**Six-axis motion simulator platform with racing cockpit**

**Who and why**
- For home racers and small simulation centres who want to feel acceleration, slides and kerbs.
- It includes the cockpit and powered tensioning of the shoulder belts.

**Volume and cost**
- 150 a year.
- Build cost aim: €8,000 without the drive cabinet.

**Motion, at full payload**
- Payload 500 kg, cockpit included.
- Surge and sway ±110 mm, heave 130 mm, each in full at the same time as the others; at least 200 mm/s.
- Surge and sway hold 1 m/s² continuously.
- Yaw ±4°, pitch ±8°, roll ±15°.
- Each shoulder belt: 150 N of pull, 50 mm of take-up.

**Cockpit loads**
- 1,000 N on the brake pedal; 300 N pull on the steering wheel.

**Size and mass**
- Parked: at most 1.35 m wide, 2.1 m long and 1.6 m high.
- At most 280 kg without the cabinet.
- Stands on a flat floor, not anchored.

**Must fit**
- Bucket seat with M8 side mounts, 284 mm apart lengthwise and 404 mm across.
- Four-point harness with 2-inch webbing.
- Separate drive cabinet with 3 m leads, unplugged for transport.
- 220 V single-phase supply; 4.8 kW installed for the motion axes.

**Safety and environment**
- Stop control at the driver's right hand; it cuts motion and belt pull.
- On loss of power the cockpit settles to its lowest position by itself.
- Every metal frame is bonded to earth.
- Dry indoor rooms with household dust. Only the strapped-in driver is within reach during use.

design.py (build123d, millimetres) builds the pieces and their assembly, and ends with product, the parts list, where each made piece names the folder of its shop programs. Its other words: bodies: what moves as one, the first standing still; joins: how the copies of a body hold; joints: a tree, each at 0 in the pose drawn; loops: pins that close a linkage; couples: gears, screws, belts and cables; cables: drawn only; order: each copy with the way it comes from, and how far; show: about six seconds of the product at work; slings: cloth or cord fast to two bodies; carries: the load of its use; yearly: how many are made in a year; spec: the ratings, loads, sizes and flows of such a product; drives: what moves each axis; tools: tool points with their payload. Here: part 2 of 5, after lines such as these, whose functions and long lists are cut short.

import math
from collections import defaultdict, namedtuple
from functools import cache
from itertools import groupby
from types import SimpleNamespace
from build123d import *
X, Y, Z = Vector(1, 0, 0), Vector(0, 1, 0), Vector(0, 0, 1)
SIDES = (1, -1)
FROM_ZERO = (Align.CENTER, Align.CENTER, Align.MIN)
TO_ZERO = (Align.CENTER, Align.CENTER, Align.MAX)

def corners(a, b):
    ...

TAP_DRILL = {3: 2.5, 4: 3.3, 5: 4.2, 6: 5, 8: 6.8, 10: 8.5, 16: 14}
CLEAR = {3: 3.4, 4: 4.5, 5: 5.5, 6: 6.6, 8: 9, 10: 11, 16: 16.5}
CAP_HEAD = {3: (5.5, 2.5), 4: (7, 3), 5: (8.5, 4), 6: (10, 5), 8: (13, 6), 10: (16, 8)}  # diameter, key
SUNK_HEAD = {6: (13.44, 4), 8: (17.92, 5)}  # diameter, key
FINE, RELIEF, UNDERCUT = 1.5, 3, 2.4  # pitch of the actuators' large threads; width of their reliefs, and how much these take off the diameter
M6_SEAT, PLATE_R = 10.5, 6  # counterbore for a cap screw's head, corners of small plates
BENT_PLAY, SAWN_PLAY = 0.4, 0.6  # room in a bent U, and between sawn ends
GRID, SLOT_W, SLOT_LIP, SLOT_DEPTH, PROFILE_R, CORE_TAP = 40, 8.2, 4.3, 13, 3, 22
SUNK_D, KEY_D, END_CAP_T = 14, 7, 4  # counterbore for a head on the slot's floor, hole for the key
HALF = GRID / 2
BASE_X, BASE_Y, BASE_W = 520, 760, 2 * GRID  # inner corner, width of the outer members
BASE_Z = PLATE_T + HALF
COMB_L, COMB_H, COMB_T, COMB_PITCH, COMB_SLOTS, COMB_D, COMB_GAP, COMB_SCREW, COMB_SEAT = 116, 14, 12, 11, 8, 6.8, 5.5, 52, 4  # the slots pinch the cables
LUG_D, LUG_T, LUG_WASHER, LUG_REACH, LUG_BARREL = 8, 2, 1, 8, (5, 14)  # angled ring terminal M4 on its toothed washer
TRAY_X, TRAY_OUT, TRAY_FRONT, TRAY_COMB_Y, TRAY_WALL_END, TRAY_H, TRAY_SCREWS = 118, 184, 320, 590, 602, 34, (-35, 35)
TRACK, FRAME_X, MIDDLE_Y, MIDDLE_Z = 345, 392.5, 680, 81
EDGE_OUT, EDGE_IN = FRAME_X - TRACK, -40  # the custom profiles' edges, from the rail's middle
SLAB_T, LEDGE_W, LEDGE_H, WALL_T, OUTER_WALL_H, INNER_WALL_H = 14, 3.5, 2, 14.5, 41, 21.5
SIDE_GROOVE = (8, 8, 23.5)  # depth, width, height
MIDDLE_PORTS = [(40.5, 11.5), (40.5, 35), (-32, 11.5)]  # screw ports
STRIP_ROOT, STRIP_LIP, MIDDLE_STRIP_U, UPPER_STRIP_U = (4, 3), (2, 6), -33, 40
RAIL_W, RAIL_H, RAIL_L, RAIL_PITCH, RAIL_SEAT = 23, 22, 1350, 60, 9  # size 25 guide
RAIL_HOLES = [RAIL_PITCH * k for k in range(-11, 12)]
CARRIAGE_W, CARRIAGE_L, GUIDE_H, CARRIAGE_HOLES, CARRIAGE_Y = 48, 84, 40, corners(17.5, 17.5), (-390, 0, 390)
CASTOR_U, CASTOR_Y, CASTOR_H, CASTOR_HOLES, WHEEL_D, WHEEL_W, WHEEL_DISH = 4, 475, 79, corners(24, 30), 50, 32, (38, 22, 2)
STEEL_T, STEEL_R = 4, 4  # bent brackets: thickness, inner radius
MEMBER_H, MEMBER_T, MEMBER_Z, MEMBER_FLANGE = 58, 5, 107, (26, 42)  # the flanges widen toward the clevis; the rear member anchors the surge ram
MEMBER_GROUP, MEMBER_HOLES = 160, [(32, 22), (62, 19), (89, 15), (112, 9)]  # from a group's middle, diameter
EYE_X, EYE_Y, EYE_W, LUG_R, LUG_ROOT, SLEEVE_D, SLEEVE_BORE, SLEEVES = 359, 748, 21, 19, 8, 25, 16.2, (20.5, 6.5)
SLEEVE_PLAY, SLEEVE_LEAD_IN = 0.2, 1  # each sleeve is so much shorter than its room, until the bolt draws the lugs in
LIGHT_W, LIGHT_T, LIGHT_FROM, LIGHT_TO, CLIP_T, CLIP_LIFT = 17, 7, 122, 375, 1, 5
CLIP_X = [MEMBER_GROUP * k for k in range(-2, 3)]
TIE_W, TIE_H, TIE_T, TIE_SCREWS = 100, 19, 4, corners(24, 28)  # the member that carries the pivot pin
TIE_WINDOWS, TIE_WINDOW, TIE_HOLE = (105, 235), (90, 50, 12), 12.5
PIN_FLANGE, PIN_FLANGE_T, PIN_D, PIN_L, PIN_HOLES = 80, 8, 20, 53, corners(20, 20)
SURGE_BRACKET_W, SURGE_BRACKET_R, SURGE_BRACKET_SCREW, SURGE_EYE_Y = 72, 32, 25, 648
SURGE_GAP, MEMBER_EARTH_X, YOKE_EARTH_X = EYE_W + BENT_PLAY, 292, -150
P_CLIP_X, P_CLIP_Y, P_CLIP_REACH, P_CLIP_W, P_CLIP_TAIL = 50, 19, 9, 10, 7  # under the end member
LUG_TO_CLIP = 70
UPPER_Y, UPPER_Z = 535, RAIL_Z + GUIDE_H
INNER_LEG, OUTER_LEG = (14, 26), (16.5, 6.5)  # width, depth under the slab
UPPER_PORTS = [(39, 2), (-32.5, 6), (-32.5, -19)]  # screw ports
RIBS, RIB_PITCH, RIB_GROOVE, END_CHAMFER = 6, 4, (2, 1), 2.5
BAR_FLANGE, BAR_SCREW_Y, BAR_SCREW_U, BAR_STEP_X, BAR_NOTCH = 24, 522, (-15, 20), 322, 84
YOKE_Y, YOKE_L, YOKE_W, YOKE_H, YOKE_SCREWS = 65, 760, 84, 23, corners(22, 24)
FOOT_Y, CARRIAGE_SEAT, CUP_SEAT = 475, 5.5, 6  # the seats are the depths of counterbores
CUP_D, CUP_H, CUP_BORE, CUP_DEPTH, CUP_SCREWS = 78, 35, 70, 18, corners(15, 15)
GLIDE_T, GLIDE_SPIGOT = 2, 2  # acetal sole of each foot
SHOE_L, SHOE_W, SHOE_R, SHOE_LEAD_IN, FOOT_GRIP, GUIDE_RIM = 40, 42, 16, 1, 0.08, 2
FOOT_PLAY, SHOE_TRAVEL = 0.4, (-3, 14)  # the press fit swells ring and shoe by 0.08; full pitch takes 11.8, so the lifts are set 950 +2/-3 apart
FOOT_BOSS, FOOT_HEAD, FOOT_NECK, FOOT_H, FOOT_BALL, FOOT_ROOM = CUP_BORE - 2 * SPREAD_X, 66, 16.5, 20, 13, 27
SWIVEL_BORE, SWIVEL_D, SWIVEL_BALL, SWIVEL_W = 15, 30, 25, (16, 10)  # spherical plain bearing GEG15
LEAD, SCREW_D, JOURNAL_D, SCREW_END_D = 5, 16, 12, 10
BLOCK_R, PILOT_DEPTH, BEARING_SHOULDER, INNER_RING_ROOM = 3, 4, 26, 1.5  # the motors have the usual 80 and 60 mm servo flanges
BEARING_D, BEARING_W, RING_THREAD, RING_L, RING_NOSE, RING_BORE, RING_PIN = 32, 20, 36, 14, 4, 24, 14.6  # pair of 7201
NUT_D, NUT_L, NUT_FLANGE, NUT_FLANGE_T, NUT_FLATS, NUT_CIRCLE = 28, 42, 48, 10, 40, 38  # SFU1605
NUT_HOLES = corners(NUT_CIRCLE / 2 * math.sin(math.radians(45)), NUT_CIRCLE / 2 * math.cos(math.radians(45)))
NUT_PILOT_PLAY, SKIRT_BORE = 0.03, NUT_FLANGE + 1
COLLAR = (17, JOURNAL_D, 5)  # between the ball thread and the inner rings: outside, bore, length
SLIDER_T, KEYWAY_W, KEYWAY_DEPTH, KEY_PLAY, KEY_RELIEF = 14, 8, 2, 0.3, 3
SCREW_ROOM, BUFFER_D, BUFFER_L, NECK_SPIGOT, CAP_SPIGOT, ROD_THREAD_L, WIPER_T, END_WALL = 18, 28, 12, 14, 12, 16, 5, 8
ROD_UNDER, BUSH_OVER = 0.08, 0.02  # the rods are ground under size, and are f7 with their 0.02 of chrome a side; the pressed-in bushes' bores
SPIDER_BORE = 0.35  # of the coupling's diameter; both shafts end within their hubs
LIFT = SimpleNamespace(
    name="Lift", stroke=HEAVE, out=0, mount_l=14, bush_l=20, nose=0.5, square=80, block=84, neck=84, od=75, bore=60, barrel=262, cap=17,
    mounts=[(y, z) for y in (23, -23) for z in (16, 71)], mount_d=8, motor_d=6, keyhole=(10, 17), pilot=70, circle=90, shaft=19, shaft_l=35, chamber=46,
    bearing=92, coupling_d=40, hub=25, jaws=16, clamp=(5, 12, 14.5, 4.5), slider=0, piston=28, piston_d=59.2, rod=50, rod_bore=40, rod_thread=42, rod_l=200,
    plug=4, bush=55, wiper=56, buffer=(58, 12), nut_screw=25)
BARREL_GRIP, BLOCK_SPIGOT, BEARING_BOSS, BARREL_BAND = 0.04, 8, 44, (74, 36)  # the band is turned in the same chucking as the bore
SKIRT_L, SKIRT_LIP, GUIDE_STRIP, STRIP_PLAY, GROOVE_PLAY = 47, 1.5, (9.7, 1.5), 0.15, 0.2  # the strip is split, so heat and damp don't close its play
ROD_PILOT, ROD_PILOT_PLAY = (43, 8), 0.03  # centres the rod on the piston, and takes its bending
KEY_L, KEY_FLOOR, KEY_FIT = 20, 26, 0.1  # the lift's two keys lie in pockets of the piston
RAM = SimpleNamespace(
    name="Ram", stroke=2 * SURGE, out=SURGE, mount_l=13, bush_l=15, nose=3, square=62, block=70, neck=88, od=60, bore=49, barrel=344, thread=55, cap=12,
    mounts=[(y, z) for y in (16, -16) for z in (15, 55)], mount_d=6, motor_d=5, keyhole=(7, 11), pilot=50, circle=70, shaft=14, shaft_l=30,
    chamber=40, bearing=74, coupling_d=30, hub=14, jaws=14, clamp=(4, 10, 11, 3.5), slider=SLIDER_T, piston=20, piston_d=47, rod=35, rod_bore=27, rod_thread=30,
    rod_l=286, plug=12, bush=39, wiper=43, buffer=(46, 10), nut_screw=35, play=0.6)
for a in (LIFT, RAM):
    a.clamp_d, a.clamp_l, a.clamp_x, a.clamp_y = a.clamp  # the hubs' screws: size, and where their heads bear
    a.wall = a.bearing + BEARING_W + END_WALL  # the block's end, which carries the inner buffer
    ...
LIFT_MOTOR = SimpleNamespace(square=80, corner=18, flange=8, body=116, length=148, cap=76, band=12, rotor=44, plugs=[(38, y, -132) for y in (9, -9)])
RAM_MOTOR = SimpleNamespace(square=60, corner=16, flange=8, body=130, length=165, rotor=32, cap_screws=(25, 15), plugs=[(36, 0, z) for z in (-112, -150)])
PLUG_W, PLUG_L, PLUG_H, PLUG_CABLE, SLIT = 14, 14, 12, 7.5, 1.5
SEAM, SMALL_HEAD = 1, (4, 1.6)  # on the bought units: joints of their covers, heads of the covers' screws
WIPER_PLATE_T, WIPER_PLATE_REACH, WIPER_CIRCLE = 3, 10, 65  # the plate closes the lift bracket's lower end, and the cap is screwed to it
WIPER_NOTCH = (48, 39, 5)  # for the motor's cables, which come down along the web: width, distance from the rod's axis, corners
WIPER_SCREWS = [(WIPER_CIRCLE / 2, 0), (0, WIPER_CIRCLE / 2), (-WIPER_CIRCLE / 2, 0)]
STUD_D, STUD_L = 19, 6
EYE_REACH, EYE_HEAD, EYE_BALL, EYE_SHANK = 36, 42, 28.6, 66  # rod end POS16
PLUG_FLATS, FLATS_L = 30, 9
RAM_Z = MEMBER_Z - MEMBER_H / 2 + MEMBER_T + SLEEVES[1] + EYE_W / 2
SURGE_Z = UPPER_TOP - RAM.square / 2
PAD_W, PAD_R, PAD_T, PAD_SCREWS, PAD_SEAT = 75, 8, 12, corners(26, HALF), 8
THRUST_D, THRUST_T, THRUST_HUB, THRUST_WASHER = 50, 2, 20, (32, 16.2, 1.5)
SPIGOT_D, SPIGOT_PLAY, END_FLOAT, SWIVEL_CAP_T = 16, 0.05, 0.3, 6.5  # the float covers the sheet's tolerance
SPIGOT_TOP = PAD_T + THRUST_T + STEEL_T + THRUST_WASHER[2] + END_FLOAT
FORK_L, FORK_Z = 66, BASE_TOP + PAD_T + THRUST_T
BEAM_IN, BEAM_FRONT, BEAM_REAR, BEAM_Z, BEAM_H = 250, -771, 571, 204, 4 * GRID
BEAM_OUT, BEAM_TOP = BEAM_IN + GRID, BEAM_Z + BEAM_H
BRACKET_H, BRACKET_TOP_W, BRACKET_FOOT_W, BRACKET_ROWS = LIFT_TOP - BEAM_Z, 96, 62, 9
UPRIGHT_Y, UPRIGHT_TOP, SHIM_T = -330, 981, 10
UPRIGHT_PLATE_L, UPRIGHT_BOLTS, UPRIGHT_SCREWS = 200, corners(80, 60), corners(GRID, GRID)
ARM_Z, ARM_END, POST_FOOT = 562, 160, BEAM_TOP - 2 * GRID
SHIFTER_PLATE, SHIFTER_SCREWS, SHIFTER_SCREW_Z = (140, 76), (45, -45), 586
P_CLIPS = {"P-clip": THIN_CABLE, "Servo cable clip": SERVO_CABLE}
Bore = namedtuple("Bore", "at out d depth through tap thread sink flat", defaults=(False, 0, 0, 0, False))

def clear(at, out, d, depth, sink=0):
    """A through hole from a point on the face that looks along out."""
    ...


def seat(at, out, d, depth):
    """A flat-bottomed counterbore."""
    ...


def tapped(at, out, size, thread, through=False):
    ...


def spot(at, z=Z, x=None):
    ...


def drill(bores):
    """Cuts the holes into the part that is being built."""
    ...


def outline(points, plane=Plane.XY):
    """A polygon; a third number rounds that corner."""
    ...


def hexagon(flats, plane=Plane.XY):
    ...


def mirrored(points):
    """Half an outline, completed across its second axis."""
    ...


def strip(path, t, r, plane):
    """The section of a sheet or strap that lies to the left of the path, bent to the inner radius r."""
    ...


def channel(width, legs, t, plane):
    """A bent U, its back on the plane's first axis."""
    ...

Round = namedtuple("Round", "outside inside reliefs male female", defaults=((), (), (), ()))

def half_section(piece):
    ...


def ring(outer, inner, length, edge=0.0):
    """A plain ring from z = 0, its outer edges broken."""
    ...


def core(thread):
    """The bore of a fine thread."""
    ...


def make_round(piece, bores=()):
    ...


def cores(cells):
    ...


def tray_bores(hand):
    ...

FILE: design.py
def make_cable_tray(hand=1):
    """It lies on the floor, and its rear flange is screwed to the base's end."""
    inner, neck = TRAY_X - COMB_L / 2, TRAY_OUT - 3 * STEEL_T
    with BuildPart() as part:
        extrude(strip([(inner, 0), (TRAY_OUT, 0), (TRAY_OUT, TRAY_H)], STEEL_T, STEEL_R, Plane.XZ.offset(-TRAY_FRONT)), TRAY_WALL_END - TRAY_FRONT, dir=Y)
        side = [(TRAY_FRONT, 0), (TRAY_WALL_END, 0), (TRAY_WALL_END, TRAY_H, 12), (TRAY_FRONT, TRAY_H, 20)]
        extrude(outline(side, Plane.YZ), TRAY_OUT, dir=X, mode=Mode.INTERSECT)
        extrude(strip([(TRAY_WALL_END, 0), (BASE_Y, 0), (BASE_Y, TRAY_H)], STEEL_T, STEEL_R, Plane.YZ.offset(inner)), neck - inner, dir=X)
        drill([clear((TRAY_X + x, BASE_Y, BASE_Z), Y, CLEAR[6], STEEL_T) for x in TRAY_SCREWS] + tray_bores(1))
        if hand < 0:
            mirror(about=Plane.YZ, mode=Mode.REPLACE)
    return part.part


PAD_BORES = [b for x, y in PAD_SCREWS for b in (seat((x, y, PAD_T), Z, SUNK_D, PAD_SEAT), clear((x, y, PAD_T), Z, CLEAR[8], PAD_T))]
SPIGOT = Round([(SPIGOT_D - SPIGOT_PLAY, PAD_T), (SPIGOT_D - SPIGOT_PLAY, SPIGOT_TOP - 0.5), (SPIGOT_D - SPIGOT_PLAY - 1, SPIGOT_TOP)])
SPIGOT_BORE = tapped((0, 0, SPIGOT_TOP), Z, 8, SPIGOT_TOP, True)


def make_swivel_pad():
    with BuildPart() as part:
        with BuildSketch():
            RectangleRounded(PAD_W, PAD_W, PAD_R)
        extrude(amount=PAD_T)
        revolve(half_section(SPIGOT), Axis.Z)
        drill([*PAD_BORES, SPIGOT_BORE])
    return part.part


FORK_BORES = [clear((0, 0, 0), -Z, THRUST_HUB, STEEL_T)]
FORK_SCREWS = [(z - RAM.block / 2, RAM_Z - FORK_Z + y) for y, z in RAM.mounts]


def make_swivel_fork():
    width, height = RAM.square + BENT_PLAY + 2 * STEEL_T, RAM_Z + RAM.square / 2 - FORK_Z
    with BuildPart() as part:
        extrude(channel(width, height, STEEL_T, Plane.YZ), FORK_L / 2, both=True)
        extrude(outline(mirrored([(FORK_L / 2, 0), (FORK_L / 2, height, PLATE_R)]), Plane.XZ), width, both=True, mode=Mode.INTERSECT)
        drill([clear((x, s * width / 2, z), Y * s, CLEAR[6], STEEL_T) for s in SIDES for x, z in FORK_SCREWS] + FORK_BORES)
    return part.part


THRUST_HUB_L = STEEL_T - END_FLOAT
THRUST_BUSH = Round(
    [(THRUST_D, -THRUST_T), (THRUST_D, 0), (THRUST_HUB + 0.06, 0), (THRUST_HUB + 0.06, THRUST_HUB_L - 0.4), (THRUST_HUB - 0.7, THRUST_HUB_L)],
    [(SPIGOT_D + 1, -THRUST_T), (SPIGOT_D, 0.5 - THRUST_T), (SPIGOT_D, THRUST_HUB_L)])


def make_thrust_bush():
    return make_round(THRUST_BUSH)


SWIVEL_CAP = ring(THRUST_WASHER[0], 0, SWIVEL_CAP_T, 0.5)._replace(inside=())
SWIVEL_CAP_BORE = clear((0, 0, SWIVEL_CAP_T), Z, CLEAR[8], SWIVEL_CAP_T, SUNK_HEAD[8][0])


def make_swivel_cap():
    return make_round(SWIVEL_CAP, [SWIVEL_CAP_BORE])


# ---------------------------------------------------------------- middle frame

def middle_section():
    """X from the rail's middle outward, Y up from the underside."""
    with BuildSketch() as section:
        add(outline([(EDGE_IN, 0, 1), (EDGE_OUT, 0, 2), (EDGE_OUT, OUTER_WALL_H, 2), (EDGE_OUT - WALL_T, OUTER_WALL_H, 1), (EDGE_OUT - WALL_T, SLAB_T, 2),
                     (RAIL_W / 2 + LEDGE_W, SLAB_T), (RAIL_W / 2 + LEDGE_W, SLAB_T + LEDGE_H), (RAIL_W / 2, SLAB_T + LEDGE_H), (RAIL_W / 2, SLAB_T),
                     (EDGE_IN + WALL_T, SLAB_T, 2), (EDGE_IN + WALL_T, INNER_WALL_H, 1), (EDGE_IN, INNER_WALL_H, 1)]))
        with Locations((EDGE_OUT, SIDE_GROOVE[2])):
            Rectangle(*SIDE_GROOVE[:2], align=(Align.MAX, Align.CENTER), mode=Mode.SUBTRACT)
        with Locations((MIDDLE_STRIP_U, INNER_WALL_H)):
            Rectangle(*STRIP_ROOT, align=(Align.CENTER, Align.MAX), mode=Mode.SUBTRACT)
        with Locations(*MIDDLE_PORTS):
            Circle(TAP_DRILL[6] / 2, mode=Mode.SUBTRACT)
    return section.sketch


def port_taps(ports, length):
    return [tapped((u, v, s * length), Z * s, 6, 24) for s in SIDES for u, v in ports]


MIDDLE_BORES = (
    [tapped((0, 0, y), -Y, 6, SLAB_T, True) for y in RAIL_HOLES[::2]] + [tapped((CASTOR_U + u, 0, y), -Y, 6, SLAB_T, True) for u, y in TIE_SCREWS]
    + [tapped((CASTOR_U + u, 0, s * CASTOR_Y + y), -Y, 8, SLAB_T, True) for s in SIDES for u, y in CASTOR_HOLES] + port_taps(MIDDLE_PORTS, MIDDLE_Y))


def make_middle_profile():
    with BuildPart() as part:
        extrude(middle_section(), MIDDLE_Y, both=True)
        drill(MIDDLE_BORES)
    return part.part


def dust_strip_section():
    (root_w, root_h), (lip_w, lip_h) = STRIP_ROOT, STRIP_LIP
    return outline(mirrored([(root_w / 2 - 0.05, -root_h), (root_w / 2 - 0.05, 0), (lip_w / 2, 1), (lip_w / 2, lip_h)]))


def make_dust_strip(half_length):
    with BuildPart() as part:
        extrude(dust_strip_section(), half_length, both=True)
    return part.part


def rail_side(play=0.0):
    w = RAIL_W / 2 + play
    return mirrored([(w, 0), (w, 7), (w - 3, 10), (w - 3, 13), (w, 16), (w, RAIL_H - 2 + play), (w - 2, RAIL_H + play)])


def make_rail():
    with BuildPart() as part:
        extrude(outline(rail_side(), Plane.XZ), RAIL_L / 2, both=True)
        drill([seat((0, y, RAIL_H), Z, 11, RAIL_SEAT) for y in RAIL_HOLES] + [clear((0, y, RAIL_H), Z, 7, RAIL_H) for y in RAIL_HOLES])
    return part.part


CARRIAGE_BORES = [tapped((x, y, GUIDE_H), Z, 6, 8) for x, y in CARRIAGE_HOLES]


def make_carriage():
    with BuildPart() as part:
        with Locations((0, 0, 5.5)):
            Box(CARRIAGE_W, 58, GUIDE_H - 5.5, align=FROM_ZERO)
            Box(CARRIAGE_W - 2, CARRIAGE_L, GUIDE_H - 7, align=FROM_ZERO)
        extrude(outline(rail_side(0.04), Plane.XZ), CARRIAGE_L, both=True, mode=Mode.SUBTRACT)
        drill(CARRIAGE_BORES)
    return part.part


AXLE_DROP = CASTOR_H - WHEEL_D / 2


def make_castor_fork():
    with BuildPart() as part:
        with BuildSketch():
            RectangleRounded(68, 82, 8)
        extrude(amount=-STEEL_T)
        cheek = outline(mirrored([(30, -STEEL_T), (9, -AXLE_DROP - 11, 10)]), Plane.XZ)
        with Locations(*[(0, s * (WHEEL_W / 2 + 2)) for s in SIDES]):
            add(extrude(cheek, 1.5, both=True, mode=Mode.PRIVATE))
        with Locations(spot((0, 0, -AXLE_DROP), Y)):
            Cylinder(5, WHEEL_W + 14)
        for s in SIDES:  # the axle's head and nut
            extrude(hexagon(14, Plane(origin=(0, s * (WHEEL_W / 2 + 3.5), -AXLE_DROP), x_dir=X, z_dir=Y * s)), 3)
        drill([clear((x, y, 0), Z, CLEAR[8], STEEL_T) for x, y in CASTOR_HOLES])
    return part.part


def make_castor_wheel():
    with BuildPart() as part:
        revolve(outline([(5.03, -WHEEL_W / 2), (WHEEL_D / 2, -WHEEL_W / 2, 4), (WHEEL_D / 2, WHEEL_W / 2, 4), (5.03, WHEEL_W / 2)], Plane.XZ), Axis.Z)
        with BuildSketch(*[Plane.XY.offset(s * WHEEL_W / 2) for s in SIDES]):  # dished between hub and tread
            Circle(WHEEL_DISH[0] / 2)
            Circle(WHEEL_DISH[1] / 2, mode=Mode.SUBTRACT)
        extrude(amount=WHEEL_DISH[2], both=True, mode=Mode.SUBTRACT)
    return part.part


MEMBER_SCREWS = [(s * (TRACK + u), MIDDLE_Z + v - MEMBER_Z) for s in SIDES for u, v in MIDDLE_PORTS]
MEMBER_EARTH = tapped((MEMBER_EARTH_X, 0, 0), Y, 4, MEMBER_T, True)
P_CLIP_BORES = [tapped((s * P_CLIP_X, -P_CLIP_Y, -MEMBER_H / 2), -Z, 4, MEMBER_T, True) for s in SIDES]
MEMBER_BORES = (
    [clear((x, 0, z), Y, CLEAR[6], MEMBER_T) for x, z in MEMBER_SCREWS]
    + [clear((s * SURGE_BRACKET_SCREW, 0, SURGE_Z - MEMBER_Z), Y, CLEAR[8], MEMBER_T) for s in SIDES] + [tapped((x, 0, 0), Y, 3, MEMBER_T, True) for x in CLIP_X]
    + [*P_CLIP_BORES, MEMBER_EARTH])
MEMBER_WINDOWS = [clear((s * MEMBER_GROUP + t * x, 0, 0), Y, d, MEMBER_T) for x, d in MEMBER_HOLES for s, t in corners(1, 1)]


def make_end_member():
    """The web's inner face lies on Y = 0; the flanges point toward -Y."""
    narrow, wide = MEMBER_FLANGE
    with BuildPart() as part:
        extrude(channel(MEMBER_H, wide, MEMBER_T, Plane(origin=(0, 0, 0), x_dir=-Z, z_dir=-X)), FRAME_X, both=True)
        plan = [(-FRAME_X, 0), (-FRAME_X, -narrow, 8), (EYE_X - LUG_R - LUG_ROOT, -wide), (FRAME_X, -wide), (FRAME_X, 0)]
        extrude(outline(plan), MEMBER_H, both=True, mode=Mode.INTERSECT)
        drill(MEMBER_WINDOWS + MEMBER_BORES)
    return part.part


def make_clevis_lug():
    """Its origin is the eye's bolt."""
    seam, edge, apex = EYE_Y - MIDDLE_Y - MEMBER_FLANGE[1], FRAME_X - EYE_X, LUG_R * math.tan(math.radians(67.5))
    with BuildPart() as part:  # butt-welded to the flange, which would be too deep for the brake in one piece
        with BuildSketch():
            add(outline([
                (-LUG_R - LUG_ROOT, seam), (-LUG_R - LUG_ROOT, seam - 2), (-LUG_R, seam - 2 - LUG_ROOT, LUG_ROOT),
                (-LUG_R, -apex, LUG_R), (edge, edge + LUG_R - apex, 20), (edge, seam)]))
            Circle(CLEAR[16] / 2, mode=Mode.SUBTRACT)
        extrude(amount=MEMBER_T)
    return part.part


def clip_eye(kind):
    """Where a clip holds its cable."""
    return Vector(P_CLIP_REACH, 0, P_CLIPS[kind] / 2 + LUG_T)


def make_p_clip(kind):
    """Its cable runs along Y, beside the screw."""
    eye = clip_eye(kind)
    with BuildPart() as part:
        with BuildSketch(Plane.XZ):
            add(outline([(-P_CLIP_TAIL, 0), (P_CLIP_REACH, 0), (P_CLIP_REACH, LUG_T), (-P_CLIP_TAIL, LUG_T)]))
            with Locations((eye.X, eye.Z)):
                Circle(eye.Z)
                Circle(P_CLIPS[kind] / 2, mode=Mode.SUBTRACT)
        extrude(amount=P_CLIP_W / 2, both=True)
        drill([clear((0, 0, LUG_T), Z, CLEAR[4], LUG_T)])
    return part.part


def make_light_strip():
    with BuildPart() as part:
        Box(LIGHT_TO - LIGHT_FROM, LIGHT_W, LIGHT_T, align=FROM_ZERO)
    return part.part


def make_light_clip():
    w, top = LIGHT_W / 2, CLIP_LIFT + LIGHT_T
    with BuildPart() as part:
        side = [(w + CLIP_T, 0), (w + CLIP_T, top + CLIP_T), (w - 2, top + CLIP_T), (w - 2, top), (w, top), (w, CLIP_LIFT), (w - 2, CLIP_LIFT), (w - 2, CLIP_T)]
        extrude(outline(mirrored(side), Plane.YZ), 6, both=True)
        drill([clear((0, 0, CLIP_T), Z, CLEAR[3], CLIP_T)])
    return part.part


TIE_SCREWS_AT = [(s * (TRACK + CASTOR_U + u), y) for s in SIDES for u, y in TIE_SCREWS]
TIE_BORES = [clear((x, y, 0), Z, TIE_HOLE, TIE_T, SUNK_HEAD[8][0]) for x, y in PIN_HOLES]


def make_pivot_member():
    with BuildPart() as part:
        extrude(channel(TIE_W, TIE_H, TIE_T, Plane(origin=(0, 0, 0), x_dir=Y, z_dir=-X)), FRAME_X, both=True)
        with BuildSketch():
            with Locations(*[(s * x, 0) for s in SIDES for x in TIE_WINDOWS]):
                RectangleRounded(*TIE_WINDOW)
        extrude(amount=-TIE_T, mode=Mode.SUBTRACT)
        drill([clear((x, y, 0), Z, CLEAR[6], TIE_T) for x, y in TIE_SCREWS_AT] + TIE_BORES)
    return part.part


PIVOT_PIN = Round([
    (PIN_D - 2, -PIN_L), (PIN_D - 0.02, -PIN_L + 2), (PIN_D - 0.02, -PIN_FLANGE_T),
    (PIN_FLANGE - 1, -PIN_FLANGE_T), (PIN_FLANGE, -PIN_FLANGE_T + 0.5), (PIN_FLANGE, -0.5),
    (PIN_FLANGE - 1, 0)])
PIN_BORES = [clear((x, y, 0), Z, CLEAR[8], PIN_FLANGE_T, SUNK_HEAD[8][0] - 2 * TIE_T + 0.2) for x, y in PIN_HOLES]


def make_pivot_pin():
    return make_round(PIVOT_PIN, PIN_BORES)


SURGE_BRACKET_BORES = [clear((s * SURGE_BRACKET_SCREW, 0, 0), Y, CLEAR[8], STEEL_T) for s in SIDES]
SURGE_EYE_BORE = clear((0, SURGE_EYE_Y - MIDDLE_Y, SURGE_GAP / 2 + STEEL_T), Z, CLEAR[16], SURGE_GAP + 2 * STEEL_T)


def make_surge_bracket():
    """Its nut is tightened to 60 N m only, which draws both cheeks onto the faces of the rod end's ball."""
    reach, w = MIDDLE_Y - SURGE_EYE_Y, SURGE_BRACKET_W / 2
    with BuildPart() as part:
        extrude(channel(SURGE_GAP + 2 * STEEL_T, reach + LUG_R, STEEL_T, Plane(origin=(0, 0, 0), x_dir=-Z, z_dir=-X)), w, both=True)
        extrude(outline(mirrored([(w, 0), (w, -reach - LUG_R, SURGE_BRACKET_R)])), SURGE_GAP, both=True, mode=Mode.INTERSECT)
        drill([SURGE_EYE_BORE, *SURGE_BRACKET_BORES])
    return part.part


def sleeve(length):
    return ring(SLEEVE_D, SLEEVE_BORE, length - SLEEVE_PLAY, SLEEVE_LEAD_IN)


def make_sleeve(length):
    return make_round(sleeve(length))


# ---------------------------------------------------------------- upper frame

def upper_section():
    """X from the rail's middle outward, Y up from the carriages' face."""
    with BuildSketch() as section:
        add(outline([(EDGE_IN, -INNER_LEG[1], 1), (EDGE_IN + INNER_LEG[0], -INNER_LEG[1], 1), (EDGE_IN + INNER_LEG[0], 0, 1), (EDGE_OUT - OUTER_LEG[0], 0, 1),
                     (EDGE_OUT - OUTER_LEG[0], -OUTER_LEG[1], 1), (EDGE_OUT, -OUTER_LEG[1], 1), (EDGE_OUT, SLAB_T, 2), (EDGE_IN, SLAB_T, 2)]))
        with Locations((0, SLAB_T)), GridLocations(RIB_PITCH, 0, RIBS, 1):
            Rectangle(*RIB_GROOVE, align=(Align.CENTER, Align.MAX), mode=Mode.SUBTRACT)
        with Locations((UPPER_STRIP_U, -OUTER_LEG[1])):
            Rectangle(*STRIP_ROOT, align=(Align.CENTER, Align.MIN), mode=Mode.SUBTRACT)
        with Locations(*UPPER_PORTS):
            Circle(TAP_DRILL[6] / 2, mode=Mode.SUBTRACT)
    return section.sketch


UPPER_CARRIAGE_SCREWS = [(u, at + y) for at in CARRIAGE_Y for u, y in CARRIAGE_HOLES]
UPPER_CUP_SCREWS = [(u, s * FOOT_Y + y) for s in SIDES for u, y in CUP_SCREWS]
UPPER_TOP_SCREWS = [(u, s * BAR_SCREW_Y) for s in SIDES for u in BAR_SCREW_U] + [(u, s * YOKE_Y + y) for s in SIDES for u, y in YOKE_SCREWS]
UPPER_BORES = (
    [seat((u, SLAB_T, y), Y, M6_SEAT, CARRIAGE_SEAT) for u, y in UPPER_CARRIAGE_SCREWS] + [seat((u, 0, y), -Y, M6_SEAT, CUP_SEAT) for u, y in UPPER_CUP_SCREWS]
    + [clear((u, SLAB_T, y), Y, CLEAR[6], SLAB_T) for u, y in UPPER_CARRIAGE_SCREWS + UPPER_CUP_SCREWS]
    + [tapped((u, SLAB_T, y), Y, 6, SLAB_T, True) for u, y in UPPER_TOP_SCREWS] + port_taps(UPPER_PORTS, UPPER_Y))


def make_upper_profile():
    with BuildPart() as part:
        extrude(upper_section(), UPPER_Y, both=True)
        for s in SIDES:  # room for the end bars' bend
            edge = [(SLAB_T - END_CHAMFER, s * UPPER_Y), (SLAB_T, s * UPPER_Y), (SLAB_T, s * (UPPER_Y - END_CHAMFER))]
            extrude(outline(edge, Plane.YZ), EDGE_OUT, both=True, mode=Mode.SUBTRACT)
        drill(UPPER_BORES)
    return part.part


BAR_END_SCREWS = [(s * (TRACK + u), v - SLAB_T) for s in SIDES for u, v in UPPER_PORTS]
BAR_TOP_SCREWS = [(s * (TRACK + u), UPPER_Y - BAR_SCREW_Y) for s in SIDES for u in BAR_SCREW_U]
END_BAR_BORES = (
    [clear((x, -STEEL_T, z), -Y, CLEAR[6], STEEL_T) for x, z in BAR_END_SCREWS] + [clear((x, y, STEEL_T), Z, CLEAR[6], STEEL_T) for x, y in BAR_TOP_SCREWS])


def make_end_bar(notched=False):
    """An angle over the profiles' ends; its inner corner is the X axis."""
    deep, shallow = SLAB_T + INNER_LEG[1], SLAB_T + OUTER_LEG[1]
    with BuildPart() as part:
        extrude(strip([(BAR_FLANGE - STEEL_T, STEEL_T), (-STEEL_T, STEEL_T), (-STEEL_T, -deep)], STEEL_T, STEEL_R, Plane.YZ), FRAME_X, both=True)
        side = [(FRAME_X, STEEL_T), (FRAME_X, -shallow, 3), (BAR_STEP_X, -shallow, 2), (BAR_STEP_X, -deep, 3)]
        notch = [(BAR_NOTCH / 2, -deep, 10), (BAR_NOTCH / 2, -STEEL_R - 0.5, 3)] * notched
        extrude(outline(mirrored(side + notch), Plane.XZ), BAR_FLANGE, both=True, mode=Mode.INTERSECT)
        drill(END_BAR_BORES)
    return part.part


YOKE_END_SCREWS = [(s * (TRACK + u), y) for s in SIDES for u, y in YOKE_SCREWS]
YOKE_BLOCK_SCREWS = [(y, z - RAM.block / 2) for y, z in RAM.mounts]
YOKE_BORES = [tapped((YOKE_EARTH_X + x, 0, STEEL_T), Z, 4, STEEL_T, True) for x in (0, LUG_TO_CLIP)]


def make_surge_yoke():
    with BuildPart() as part:
        extrude(channel(YOKE_W, YOKE_H, STEEL_T, Plane.YZ), YOKE_L / 2, both=True)
        drill([clear((x, y, STEEL_T), Z, CLEAR[6], STEEL_T) for x, y in YOKE_END_SCREWS + YOKE_BLOCK_SCREWS] + YOKE_BORES)
    return part.part


def cup_round(depth):
    return Round(
        [(CUP_D - 1, 0), (CUP_D, 0.5), (CUP_D, CUP_H - 1), (CUP_D - 2, CUP_H)],
        [(0, 0), (0, CUP_H - depth), (CUP_BORE, CUP_H - depth), (CUP_BORE, CUP_H - 1), (CUP_BORE + 2, CUP_H)])


CUP_BORES = [tapped((x, y, 0), -Z, 6, 11) for x, y in CUP_SCREWS]


def make_cup():
    return make_round(cup_round(CUP_DEPTH), CUP_BORES)


def shoe_track():
    with BuildSketch(Plane.XY.offset(CUP_H - GUIDE_RIM)) as sketch:
        with Locations((0, sum(SHOE_TRAVEL) / 2)):
            RectangleRounded(SHOE_W + FOOT_PLAY, SHOE_L + SHOE_TRAVEL[1] - SHOE_TRAVEL[0], SHOE_R)
    return sketch.sketch


def make_guide_cup():
    with BuildPart() as part:
        revolve(half_section(cup_round(GUIDE_RIM)), Axis.Z)
        extrude(shoe_track(), GUIDE_RIM - CUP_DEPTH, mode=Mode.SUBTRACT)
        drill(CUP_BORES)
    return part.part


def make_guide_shoe():
    with BuildPart() as part:
        with BuildSketch():
            RectangleRounded(SHOE_W, SHOE_L, SHOE_R)
            Circle((FOOT_BOSS - FOOT_GRIP) / 2, mode=Mode.SUBTRACT)
        extrude(amount=FOOT_NECK)
        chamfer(part.faces().sort_by(Axis.Z)[0].outer_wire().edges(), SHOE_LEAD_IN)
    return part.part


CENTRING_RING = Round(
    [(CUP_BORE - 4, 0), (CUP_BORE - FOOT_PLAY, 2), (CUP_BORE - FOOT_PLAY, FOOT_NECK - 0.5), (CUP_BORE - FOOT_PLAY - 1, FOOT_NECK)],
    [(FOOT_BOSS - FOOT_GRIP, 0), (FOOT_BOSS - FOOT_GRIP, FOOT_NECK)])
GLIDE = Round([
    (FOOT_BOSS - 2, -GLIDE_T), (FOOT_BOSS - 0.4, 0.8 - GLIDE_T), (FOOT_BOSS - 0.4, 0),
    (FOOT_ROOM + FOOT_GRIP, 0), (FOOT_ROOM + FOOT_GRIP, GLIDE_SPIGOT - 0.4), (FOOT_ROOM - 0.7, GLIDE_SPIGOT)])


# ---------------------------------------------------------------- actuators

def block_round(a):
    seat_end = a.bearing + BEARING_W
    inside = [
        (a.pilot + 1, 0), (a.pilot, 0.5), (a.pilot, PILOT_DEPTH), (a.chamber, PILOT_DEPTH), (a.chamber, a.bearing - RING_L - 1),
        (RING_THREAD, a.bearing - RING_L - 1), (RING_THREAD, a.bearing - 3), (core(RING_THREAD), a.bearing - 3), (core(RING_THREAD), a.bearing),
        (BEARING_D + 1, a.bearing), (BEARING_D, a.bearing + 0.5), (BEARING_D, seat_end), (BEARING_SHOULDER, seat_end),
        (BEARING_SHOULDER, seat_end + INNER_RING_ROOM), (SCREW_ROOM, seat_end + INNER_RING_ROOM), (SCREW_ROOM, a.wall)]
    female = [(RING_THREAD, a.bearing - RING_L - 1, a.bearing - 3)]
    if a is LIFT:
        spigot, end = a.bore + BARREL_GRIP, a.block + BLOCK_SPIGOT
        outside = [(spigot, a.block), (spigot, end - 0.5), (spigot - 1, end), (BEARING_BOSS, end), (BEARING_BOSS, a.wall - 0.5), (BEARING_BOSS - 1, a.wall)]
        return Round(outside, inside, female=female)
    outside = [(a.od, a.block), (a.od, a.neck - 0.5), (a.od - 1, a.neck), (a.thread, a.neck), (a.thread, a.wall - 1), (a.thread - 2, a.wall)]
    return Round(outside, inside, [(a.thread - UNDERCUT, a.neck, a.neck + RELIEF)], [(a.thread, a.neck + RELIEF, a.wall)], female)


def block_bores(a):
    """Motor screws, bracket screws, and two holes for the key of the coupling's clamp screws."""
    h = a.square / 2
    mounts = [tapped((s * h, y, z), X * s, a.mount_d, a.mount_l) for s in SIDES for y, z in a.mounts]
    keys = [clear((a.keyhole[1], h, a.coupling_at + z), Y, a.keyhole[0], h) for z in (a.hub / 2, a.hub * 1.5 + a.jaws)]
    return [tapped((x, y, 0), -Z, a.motor_d, 10) for x, y in a.motor_holes] + mounts + keys


def make_block(a):
    turned = block_round(a)
    with BuildPart() as part:
        with BuildSketch():
            RectangleRounded(a.square, a.square, BLOCK_R)
        extrude(amount=a.block)
        revolve(half_section(turned._replace(inside=())), Axis.Z)
        revolve(half_section(Round(turned.inside)), Axis.Z, mode=Mode.SUBTRACT)
        drill(block_bores(a))
    return part.part


def threaded_tube(od, bore, length, thread, start, end, pilot=None):
    """A tube with a fine thread in each end. Pilot: diameter and depth of a plain seat before the first."""
    mouth = lambda deep: [(thread + 1, 0), (thread, 0.5), (thread, deep), (core(thread), deep), (core(thread), deep + RELIEF), (bore, deep + RELIEF)]
    inside, deep = mouth(start), 0
    if pilot:
        across, deep = pilot
        inside = [(across + 1, 0), (across, 0.5), (across, deep), *[(d, z + deep) for d, z in inside[1:]]]
    inside += [(d, length - z) for d, z in mouth(end)[::-1]]
    return Round(ring(od, bore, length, 0.5).outside, inside, female=[(thread, deep, deep + start), (thread, length - end, length)])


def barrel_round(a):
    if a is RAM:
        return threaded_tube(a.od, a.bore, a.barrel, a.thread, NECK_SPIGOT + 0.5, CAP_SPIGOT + 0.5)
    band, band_l = BARREL_BAND
    return Round(
        [(band - 1, 0), (band, 0.5), (band, band_l), (a.od, band_l), (a.od, a.barrel - 0.5), (a.od - 1, a.barrel)],
        [(a.bore + 1, 0), (a.bore, 0.5), (a.bore, a.barrel - 0.5), (a.bore + 1, a.barrel)])


def keyed_circle(d, key_w, key_h):
    with BuildSketch() as sketch:
        Circle(d / 2)
        Rectangle(d + 2 * key_h, key_w)
    return sketch.sketch


def barrel_section(a, stock=0):
    """The extrusion, with so much stock on the radius of its bore."""
    with BuildSketch() as section:
        Circle(a.od / 2)
        add(keyed_circle(a.bore - 2 * stock, KEYWAY_W, KEYWAY_DEPTH + stock), mode=Mode.SUBTRACT)
    return section.sketch


def make_barrel(a):
    with BuildPart() as part:
        revolve(half_section(barrel_round(a)), Axis.Z)
        extrude(keyed_circle(a.bore, KEYWAY_W, KEYWAY_DEPTH), a.barrel, mode=Mode.SUBTRACT)
    return part.part


def cap_round(a):
    """Z = 0 is the barrel's end. Bush and wiper go in from outside."""
    spigot, lead_in = (a.bore + BARREL_GRIP, 0.5) if a is LIFT else (a.thread, 1)
    outside = [
        (spigot - 2 * lead_in, -CAP_SPIGOT), (spigot, lead_in - CAP_SPIGOT), (spigot, 0),
        (a.od - 1, 0), (a.od, 0.5), (a.od, a.cap - a.nose), (a.od - 2 * a.nose, a.cap)]
    bush_at = a.cap - WIPER_T - a.bush_l
    inside = [
        (a.rod + 1, -CAP_SPIGOT), (a.rod + 1, bush_at), (a.bush, bush_at), (a.bush, a.cap - WIPER_T),
        (a.wiper, a.cap - WIPER_T), (a.wiper, a.cap - 0.4), (a.wiper + 0.8, a.cap)]
    return Round(outside, inside) if a is LIFT else Round(outside, inside, [(spigot - UNDERCUT, -RELIEF, 0)], [(spigot, -CAP_SPIGOT, -RELIEF)])


def cap_bores(a):
    """The lift's cap takes the wiper plate's screws; the ram's has two holes for a pin spanner."""
    if a is LIFT:
        return [tapped((x, y, a.cap), Z, 6, 11) for x, y in WIPER_SCREWS]
    return [Bore(Vector(0, s * ((a.wiper + a.od) / 4 - 1), a.cap), Z, 3, 4) for s in SIDES]


def make_cap(a):
    return make_round(cap_round(a), cap_bores(a))


WIPER_PLATE_BORES = [clear((x, y, WIPER_PLATE_T), Z, CLEAR[6], WIPER_PLATE_T) for x, y in WIPER_SCREWS]


def make_wiper_plate():
    """Y points to the bracket's web. It is open on the other side, where the rod comes in."""
    half, web, room = LIFT.square / 2 + BENT_PLAY / 4, TRACK - BEAM_OUT - STEEL_T, LIFT.rod + 2
    width, floor, r = WIPER_NOTCH
    with BuildPart() as part:
        with BuildSketch():
            add(outline(mirrored([(half, -WIPER_PLATE_REACH, 3), (half, web, STEEL_R + 0.5), (width / 2, web), (width / 2, floor, r)])))
            with Locations((0, -room / 2)):
                SlotCenterToCenter(room, room, rotation=90, mode=Mode.SUBTRACT)
        extrude(amount=WIPER_PLATE_T)
        drill(WIPER_PLATE_BORES)
    return part.part


def make_guide_bush(a):
    return make_round(ring(a.bush, a.rod + BUSH_OVER, a.bush_l, 0.5))


def make_wiper(a):
    return make_round(Round([(a.wiper, 0), (a.wiper, WIPER_T)], [(a.rod + 2, 0), (a.rod + 2, 2), (a.rod - ROD_UNDER, WIPER_T - 0.5), (a.rod - ROD_UNDER, WIPER_T)]))


def outer_buffer(a):
    return ring(a.buffer[0], a.rod + 2, a.buffer[1])


INNER_BUFFER = ring(BUFFER_D, SCREW_ROOM, BUFFER_L)

RETAINER = Round(
    [
        (RING_THREAD - 2, -RING_L), (RING_THREAD, 1 - RING_L), (RING_THREAD, -RING_NOSE - 1),
        (RING_THREAD - 2, -RING_NOSE), (BEARING_D - 0.5, -RING_NOSE), (BEARING_D - 0.5, 0)],
    [(RING_BORE, -RING_L), (RING_BORE, 0)], male=[(RING_THREAD, -RING_L, -RING_NOSE)])
RETAINER_BORES = [Bore(Vector(s * RING_PIN, 0, -RING_L), -Z, 2.5, 4) for s in SIDES]


def make_retainer():
    return make_round(RETAINER, RETAINER_BORES)


RACE = [(20, 0), (20, 3), (23, 5), (20, 7), (20, 13), (23, 15), (20, 17), (20, BEARING_W)]


def make_bearing_inner():
    return make_round(Round(RACE, [(JOURNAL_D, 0), (JOURNAL_D, BEARING_W)]))


def make_bearing_outer():
    race = [(d + 0.08, z) for d, z in RACE[1:-1]]
    return make_round(Round(
        ring(BEARING_D, 0, BEARING_W, 0.3).outside,
        [(25, 0), (25, 0.6), (20.08, 0.6), *race, (20.08, BEARING_W - 0.6), (25, BEARING_W - 0.6), (25, BEARING_W)]))


def make_ball_screw(a):
    """Z = 0 is the bearing's outer face. The supplier machines the end to these sizes; the locknut clamps the inner rings and the collar."""
    tip, end, shoulder = a.coupling_at + a.hub + a.jaws + 1 - a.bearing, a.nut + a.stroke + NUT_L + 4 - a.bearing, BEARING_W + COLLAR[2]
    return make_round(Round([
        (SCREW_END_D - 1, tip), (SCREW_END_D, tip + 0.5), (SCREW_END_D, -12), (JOURNAL_D, -12),
        (JOURNAL_D, shoulder), (SCREW_D, shoulder), (SCREW_D, end - 1), (SCREW_D - 2, end)]))


def make_ball_nut():
    with BuildPart() as part:
        with BuildSketch():
            Circle(NUT_FLANGE / 2)
            Rectangle(NUT_FLATS, NUT_FLANGE, mode=Mode.INTERSECT)
        extrude(amount=NUT_FLANGE_T)
        Cylinder(NUT_D / 2, NUT_L, align=FROM_ZERO)
        Hole(SCREW_D / 2 + 0.03)
        drill([clear((x, y, 0), -Z, CLEAR[5], NUT_FLANGE_T) for x, y in NUT_HOLES + [(0, s * NUT_CIRCLE / 2) for s in SIDES]])
    return part.part


SLIDER_BORES = [clear((x, y, SLIDER_T), Z, CLEAR[5], SLIDER_T) for x, y in NUT_HOLES]


def slider_plan(a):
    with BuildSketch() as plan:
        add(keyed_circle(a.bore - a.play, KEYWAY_W - KEY_PLAY, KEYWAY_DEPTH - KEY_PLAY + a.play / 2))
        with Locations(*corners(a.bore / 2 - 0.7, KEYWAY_W / 2 + KEY_RELIEF - 0.2)):
            Circle(KEY_RELIEF, mode=Mode.SUBTRACT)
        Circle((NUT_D + NUT_PILOT_PLAY) / 2, mode=Mode.SUBTRACT)
    return plan.sketch


def make_slider(a):
    with BuildPart() as part:
        extrude(slider_plan(a), SLIDER_T)
        drill(SLIDER_BORES)
    return part.part


SKIRT_END = -LIFT.piston - SKIRT_L
STRIP_GROOVE = (LIFT.bore - STRIP_PLAY - 2 * GUIDE_STRIP[1], SKIRT_END + SKIRT_LIP, SKIRT_END + SKIRT_LIP + GUIDE_STRIP[0] + GROOVE_PLAY)
KEY_W, KEY_H = KEYWAY_W - KEY_PLAY, LIFT.bore / 2 + KEYWAY_DEPTH - KEY_PLAY - KEY_FLOOR
KEY_PLACES = [spot((s * KEY_FLOOR, 0, -LIFT.piston / 2), X * s, Z) for s in SIDES]


def piston_round(a):
    """Z = 0 is the face that the rod seats on."""
    room, socket = NUT_L - NUT_FLANGE_T - a.slider + 0.5 - a.piston, NUT_D + NUT_PILOT_PLAY
    back, thread_at, pilot, skirt, groove = -a.piston, 0, [], [], []
    if a is LIFT:
        across, back, thread_at, groove = ROD_PILOT[0] - ROD_PILOT_PLAY, SKIRT_END, ROD_PILOT[1], [STRIP_GROOVE]
        pilot, skirt = [(across, 0), (across, thread_at - 0.5)], [(SKIRT_BORE + 1, back), (SKIRT_BORE, back + 0.5), (SKIRT_BORE, -a.piston)]
    end = thread_at + ROD_THREAD_L
    outside = [
        (a.piston_d - 1, back), (a.piston_d, back + 0.5), (a.piston_d, -0.5), (a.piston_d - 1, 0),
        *pilot, (a.rod_thread, thread_at), (a.rod_thread, end - 1), (a.rod_thread - 2, end)]
    inside = [*skirt, (NUT_D + 1.2, -a.piston), (socket, 0.5 - a.piston), (socket, room), (SCREW_ROOM, room), (SCREW_ROOM, end)]
    return Round(outside, inside, [(a.rod_thread - UNDERCUT, thread_at, thread_at + RELIEF), *groove], [(a.rod_thread, thread_at + RELIEF, end)])


def piston_bores(a):
    return [tapped((x, y, -a.piston), -Z, 5, a.nut_screw - NUT_FLANGE_T - a.slider + 2) for x, y in NUT_HOLES]


def key_plan(play=0.0):
    with BuildSketch() as plan:
        SlotOverall(KEY_L + play, KEY_W + play)
    return plan.sketch


def make_piston(a):
    with BuildPart() as part:
        revolve(half_section(piston_round(a)), Axis.Z)
        for place in KEY_PLACES if a is LIFT else ():
            extrude(place * key_plan(KEY_FIT), KEY_H, mode=Mode.SUBTRACT)
        drill(piston_bores(a))
    return part.part


def make_lift_key():
    return make_flat(key_plan(), KEY_H, [])


def make_guide_strip():
    return make_round(ring(LIFT.bore - STRIP_PLAY, STRIP_GROOVE[0], GUIDE_STRIP[0]))


def rod_round(a):
    return threaded_tube(a.rod - ROD_UNDER, a.rod_bore, a.rod_l, a.rod_thread, ROD_THREAD_L + 1, ROD_THREAD_L + 1, ROD_PILOT if a is LIFT else None)


def make_rod(a):
    return make_round(rod_round(a))


def plug_round(a):
    """Z = 0 is the rod's end. The lift's plug ends in the stud of the foot's bearing; the ram's is tapped for the rod end."""
    outside = [
        (a.rod_thread - 2, -ROD_THREAD_L), (a.rod_thread, 1 - ROD_THREAD_L), (a.rod_thread, 0),
        (a.rod - 1, 0), (a.rod, 0.5), (a.rod, a.plug - 1), (a.rod - 2, a.plug)]
    stud, tip = a.plug + STUD_L, a.plug + STUD_L + SWIVEL_W[0] - 0.5
    if a is LIFT:
        outside += [(STUD_D, a.plug), (STUD_D, stud), (SWIVEL_BORE + 0.03, stud), (SWIVEL_BORE + 0.03, tip - 1), (SWIVEL_BORE - 1, tip)]
    return Round(outside, (), [(a.rod_thread - UNDERCUT, -RELIEF, 0)], [(a.rod_thread, -ROD_THREAD_L, -RELIEF)])


LIFT_PLUG_BORES = [Bore(Vector(s * 16, 0, LIFT.plug), Z, 4, 5) for s in SIDES]
RAM_PLUG_BORES = [tapped((0, 0, RAM.plug), Z, 16, RAM.plug + ROD_THREAD_L, True)]


def make_lift_plug():
    return make_round(plug_round(LIFT), LIFT_PLUG_BORES)


def make_ram_plug():
    with BuildPart() as part:
        revolve(half_section(plug_round(RAM)), Axis.Z)
        with Locations(*[(0, s * (PLUG_FLATS / 2 + 5), RAM.plug) for s in SIDES]):
            Box(RAM.rod, 10, FLATS_L, align=TO_ZERO, mode=Mode.SUBTRACT)
        drill(RAM_PLUG_BORES)
    return part.part


FOOT_SEAT = FOOT_BALL - SWIVEL_W[1] / 2
FOOT = Round(
    [(FOOT_BOSS - 1, 0), (FOOT_BOSS, 0.5), (FOOT_BOSS, FOOT_NECK), (FOOT_HEAD - 2, FOOT_NECK), (FOOT_HEAD, FOOT_NECK + 1), (FOOT_HEAD, FOOT_H - 1.5),
     (FOOT_HEAD - 3, FOOT_H)],
    [(FOOT_ROOM, 0), (FOOT_ROOM, FOOT_SEAT), (SWIVEL_D - 0.04, FOOT_SEAT), (SWIVEL_D - 0.04, FOOT_H - 1), (SWIVEL_D + 2, FOOT_H)])


def make_foot():
    return make_round(FOOT)


def make_ball(d, width, bore):
    with BuildPart() as part:
        Sphere(d / 2)
        Box(d, d, width, mode=Mode.INTERSECT)
        Hole(bore / 2)
    return part.part


def make_foot_race():
    with BuildPart() as part:
        Cylinder(SWIVEL_D / 2, SWIVEL_W[1])
        Sphere(SWIVEL_BALL / 2 + 0.03, mode=Mode.SUBTRACT)
    return part.part


def make_rod_end():
    """The eye's axis is Z; the shank points toward -X."""
    with BuildPart() as part:
        Cylinder(EYE_HEAD / 2, 15)
        fillet(part.edges().filter_by(GeomType.CIRCLE), 3)
        with Locations(spot((-EYE_HEAD / 2 + 2, 0, 0), X)):
            Cylinder(8, EYE_SHANK - EYE_HEAD / 2 + 2, align=TO_ZERO)
        Sphere(EYE_BALL / 2 + 0.03, mode=Mode.SUBTRACT)
    return part.part


def jaw_sectors(d, angle, places):
    with BuildSketch() as sketch:
        with PolarLocations(0, len(places), places[0]):
            Polygon((0, 0), *[(d * math.cos(math.radians(t)), d * math.sin(math.radians(t))) for t in (-angle / 2, angle / 2)], align=None)
        Circle(d / 2, mode=Mode.INTERSECT)
        Circle(d * 0.3, mode=Mode.SUBTRACT)
    return sketch.sketch


def hub_bores(a, way):
    head = Vector(a.clamp_x, a.clamp_y, -way * a.hub / 2)
    return [tapped(head - Y * (a.clamp_y + SLIT / 2), Y, a.clamp_d, a.coupling_d / 2, True), clear(head, Y, CLEAR[a.clamp_d], a.clamp_y),
            seat(head + Y * a.coupling_d, Y, CAP_HEAD[a.clamp_d][0] + 0.5, a.coupling_d)]


def make_hub(a, bore, way):
    """Clamping hub of a jaw coupling; its two jaws stand on Z = 0 and point along way."""
    with BuildPart() as part:
        with BuildSketch():
            Circle(a.coupling_d / 2)
            Circle(bore / 2, mode=Mode.SUBTRACT)
            Rectangle(a.coupling_d, SLIT, align=(Align.MIN, Align.CENTER), mode=Mode.SUBTRACT)
        extrude(amount=-way * a.hub)
        extrude(jaw_sectors(a.coupling_d, 45, (90 - 45 * way, 270 - 45 * way)), way * (a.jaws - 1))
        drill(hub_bores(a, way))
    return part.part


def make_spider(a):
    with BuildPart() as part:
        extrude(jaw_sectors(a.coupling_d, 45, (0, 90, 180, 270)), a.jaws)
        Cylinder(a.coupling_d * 0.3, a.jaws, align=FROM_ZERO)
        Hole(a.coupling_d * SPIDER_BORE / 2)
    return part.part


def rotor_round(a, m, play=0.0):
    return Round([
        (d + 2 * play, z)
        for d, z in [
            (12, 12 - m.body - play), (12, 24 - m.body - play), (m.rotor, 24 - m.body - play),
            (m.rotor, -20 + play), (a.shaft, -20 + play), (a.shaft, a.shaft_l)]])


def make_motor_shaft(a, m):
    return make_round(rotor_round(a, m))


def motor_section(a, m, ribs):
    """A square with its corners hollowed for the flange's screws."""
    with BuildSketch() as section:
        Rectangle(m.square, m.square)
        with Locations(*[(x * 1.12, y * 1.12) for x, y in a.motor_holes]):
            RectangleRounded(m.corner, m.corner, 4, mode=Mode.SUBTRACT)
        for y in ribs:
            with PolarLocations(m.square / 2, 4), Locations((0, y), (0, -y)):
                Rectangle(3, 2, mode=Mode.SUBTRACT)
    return section.sketch


def screw_heads(points, out):
    """The heads of a bought unit's own screws, on the part that is being built."""
    d, height = SMALL_HEAD
    with Locations(*[spot(at, out) for at in points]):
        Cylinder(d / 2, height, align=FROM_ZERO)
        with Locations((0, 0, height)):
            Cylinder(d / 4, height / 2, align=TO_ZERO, mode=Mode.SUBTRACT)


def finish_motor(a, m):
    """Flange with pilot and holes, the rotor's room and the two sockets."""
    extrude(outline([(x, y, 5) for x, y in mirrored([(m.square / 2, -m.square / 2), (m.square / 2, m.square / 2)])]), -m.flange)
    Cylinder(a.pilot / 2 - 0.015, 3, align=FROM_ZERO)
    revolve(half_section(rotor_round(a, m, 0.04)), Axis.Z, mode=Mode.SUBTRACT)
    drill([clear((x, y, 0), Z, a.motor_d + 0.5, m.flange) for x, y in a.motor_holes] + [seat(at, X, 10, 5) for at in m.plugs])


def make_lift_motor():
    m = LIFT_MOTOR
    with BuildPart() as part:
        extrude(motor_section(LIFT, m, (6, 11, 16, 21)), m.band - m.body)
        with Locations((0, 0, -m.body)):
            add(extrude(motor_section(LIFT, m, ()), m.band, mode=Mode.PRIVATE))
            Cylinder(m.cap / 2, m.length - m.body, align=TO_ZERO)
            Box(m.cap / 2, 38, m.length - m.body - 3, align=(Align.MIN, Align.CENTER, Align.MAX))
        with BuildSketch(Plane.XY.offset(m.band / 2 - m.body)):  # the joint of the end shield
            Rectangle(m.square + SEAM, m.square + SEAM)
            Rectangle(m.square - SEAM, m.square - SEAM, mode=Mode.SUBTRACT)
        extrude(amount=SEAM, mode=Mode.SUBTRACT)
        screw_heads([(m.cap / 2, y, m.plugs[0][2] + z) for y, z in corners(16.5, 10.5)], X)
        finish_motor(LIFT, m)
    return part.part


def make_ram_motor():
    m = RAM_MOTOR
    with BuildPart() as part:
        extrude(motor_section(RAM, m, (17,)), -m.body)
        Cylinder(m.square / 2 - 2, m.body + 2, align=TO_ZERO)
        with Locations((0, 0, -m.length)):
            add(extrude(motor_section(RAM, m, ()), m.length - m.body - 1, mode=Mode.PRIVATE))
        with Locations(*m.plugs):
            Box(8, 24, 22, align=(Align.MAX, Align.CENTER, Align.CENTER))
        screw_heads([(x, s * 9.5, z + s * 8.5) for x, _, z in m.plugs for s in SIDES], X)
        screw_heads([(x, y, -m.length) for x, y in corners(*m.cap_screws)], -Z)
        finish_motor(RAM, m)
    return part.part


def make_motor_plug():
    """An angled plug; its cable leaves along X."""
    with BuildPart() as part:
        Box(PLUG_L, PLUG_W, PLUG_H, align=FROM_ZERO)
        fillet(part.edges().filter_by(Axis.Z), 2)
        Cylinder(5, 5, align=TO_ZERO)
        with Locations(spot((0, 0, PLUG_CABLE), X)):
            Cylinder(4.2, PLUG_L, align=FROM_ZERO)
    return part.part


BRACKET_SCREWS = [(TRACK - BEAM_OUT + y, BRACKET_H - z) for y, z in LIFT.mounts]


def make_lift_bracket():
    """The web lies on X = 0, its lower edge on Z = 0."""
    width = LIFT.square + BENT_PLAY + 2 * STEEL_T
    with BuildPart() as part:
        extrude(channel(width, BRACKET_TOP_W, STEEL_T, Plane(origin=(0, 0, 0), x_dir=-Y, z_dir=Z)), BRACKET_H)
        side = [(0, 0), (BRACKET_FOOT_W, 0, 4), (BRACKET_TOP_W, BRACKET_H - LIFT.block), (BRACKET_TOP_W, BRACKET_H, 4), (0, BRACKET_H)]
        extrude(outline(side, Plane.XZ), width, both=True, mode=Mode.INTERSECT)
        drill([clear((0, s * HALF, HALF + GRID * k), -X, CLEAR[8], STEEL_T) for s in SIDES for k in range(BRACKET_ROWS)]
              + [clear((x, s * width / 2, z), Y * s, CLEAR[8], STEEL_T) for s in SIDES for x, z in BRACKET_SCREWS])
    return part.part


# ---------------------------------------------------------------- cockpit

def make_flat(plan, thickness, bores):
    with BuildPart() as part:
        extrude(plan, thickness)
        drill(bores)
    return part.part


def oblong(length, width, r):
    return outline([(x, y, r) for x, y in mirrored([(length / 2, -width / 2), (length / 2, width / 2)])])


UPRIGHT_PLATE_BORES = [clear((x, y, 0), -Z, CLEAR[8], SHIM_T, SUNK_HEAD[8][0]) for x, y in UPRIGHT_SCREWS]
SHIFTER_PLATE_BORES = (
    [clear((x, SHIFTER_SCREW_Z - ARM_Z, 0), -Z, CLEAR[6], SHIM_T, SUNK_HEAD[6][0]) for x in SHIFTER_SCREWS]
    + [clear((x, -HALF, 0), -Z, CLEAR[8], SHIM_T) for x in SHIFTER_SCREWS])
UPRIGHT_PLATE_BORES += [clear((x, y, 0), -Z, CLEAR[8], SHIM_T) for x, y in UPRIGHT_BOLTS]
POST_SHIM_BORES = [clear((0, y, 0), -Z, CLEAR[8], SHIM_T) for y in cores(2)]


def make_upright_plate():
    return make_flat(oblong(UPRIGHT_PLATE_L, BEAM_H, PLATE_R), SHIM_T, UPRIGHT_PLATE_BORES)


def make_shifter_plate():
    return make_flat(oblong(*SHIFTER_PLATE, PLATE_R), SHIM_T, SHIFTER_PLATE_BORES)


def make_post_shim():
    return make_flat(oblong(GRID, 2 * GRID, PROFILE_R), SHIM_T, POST_SHIM_BORES)
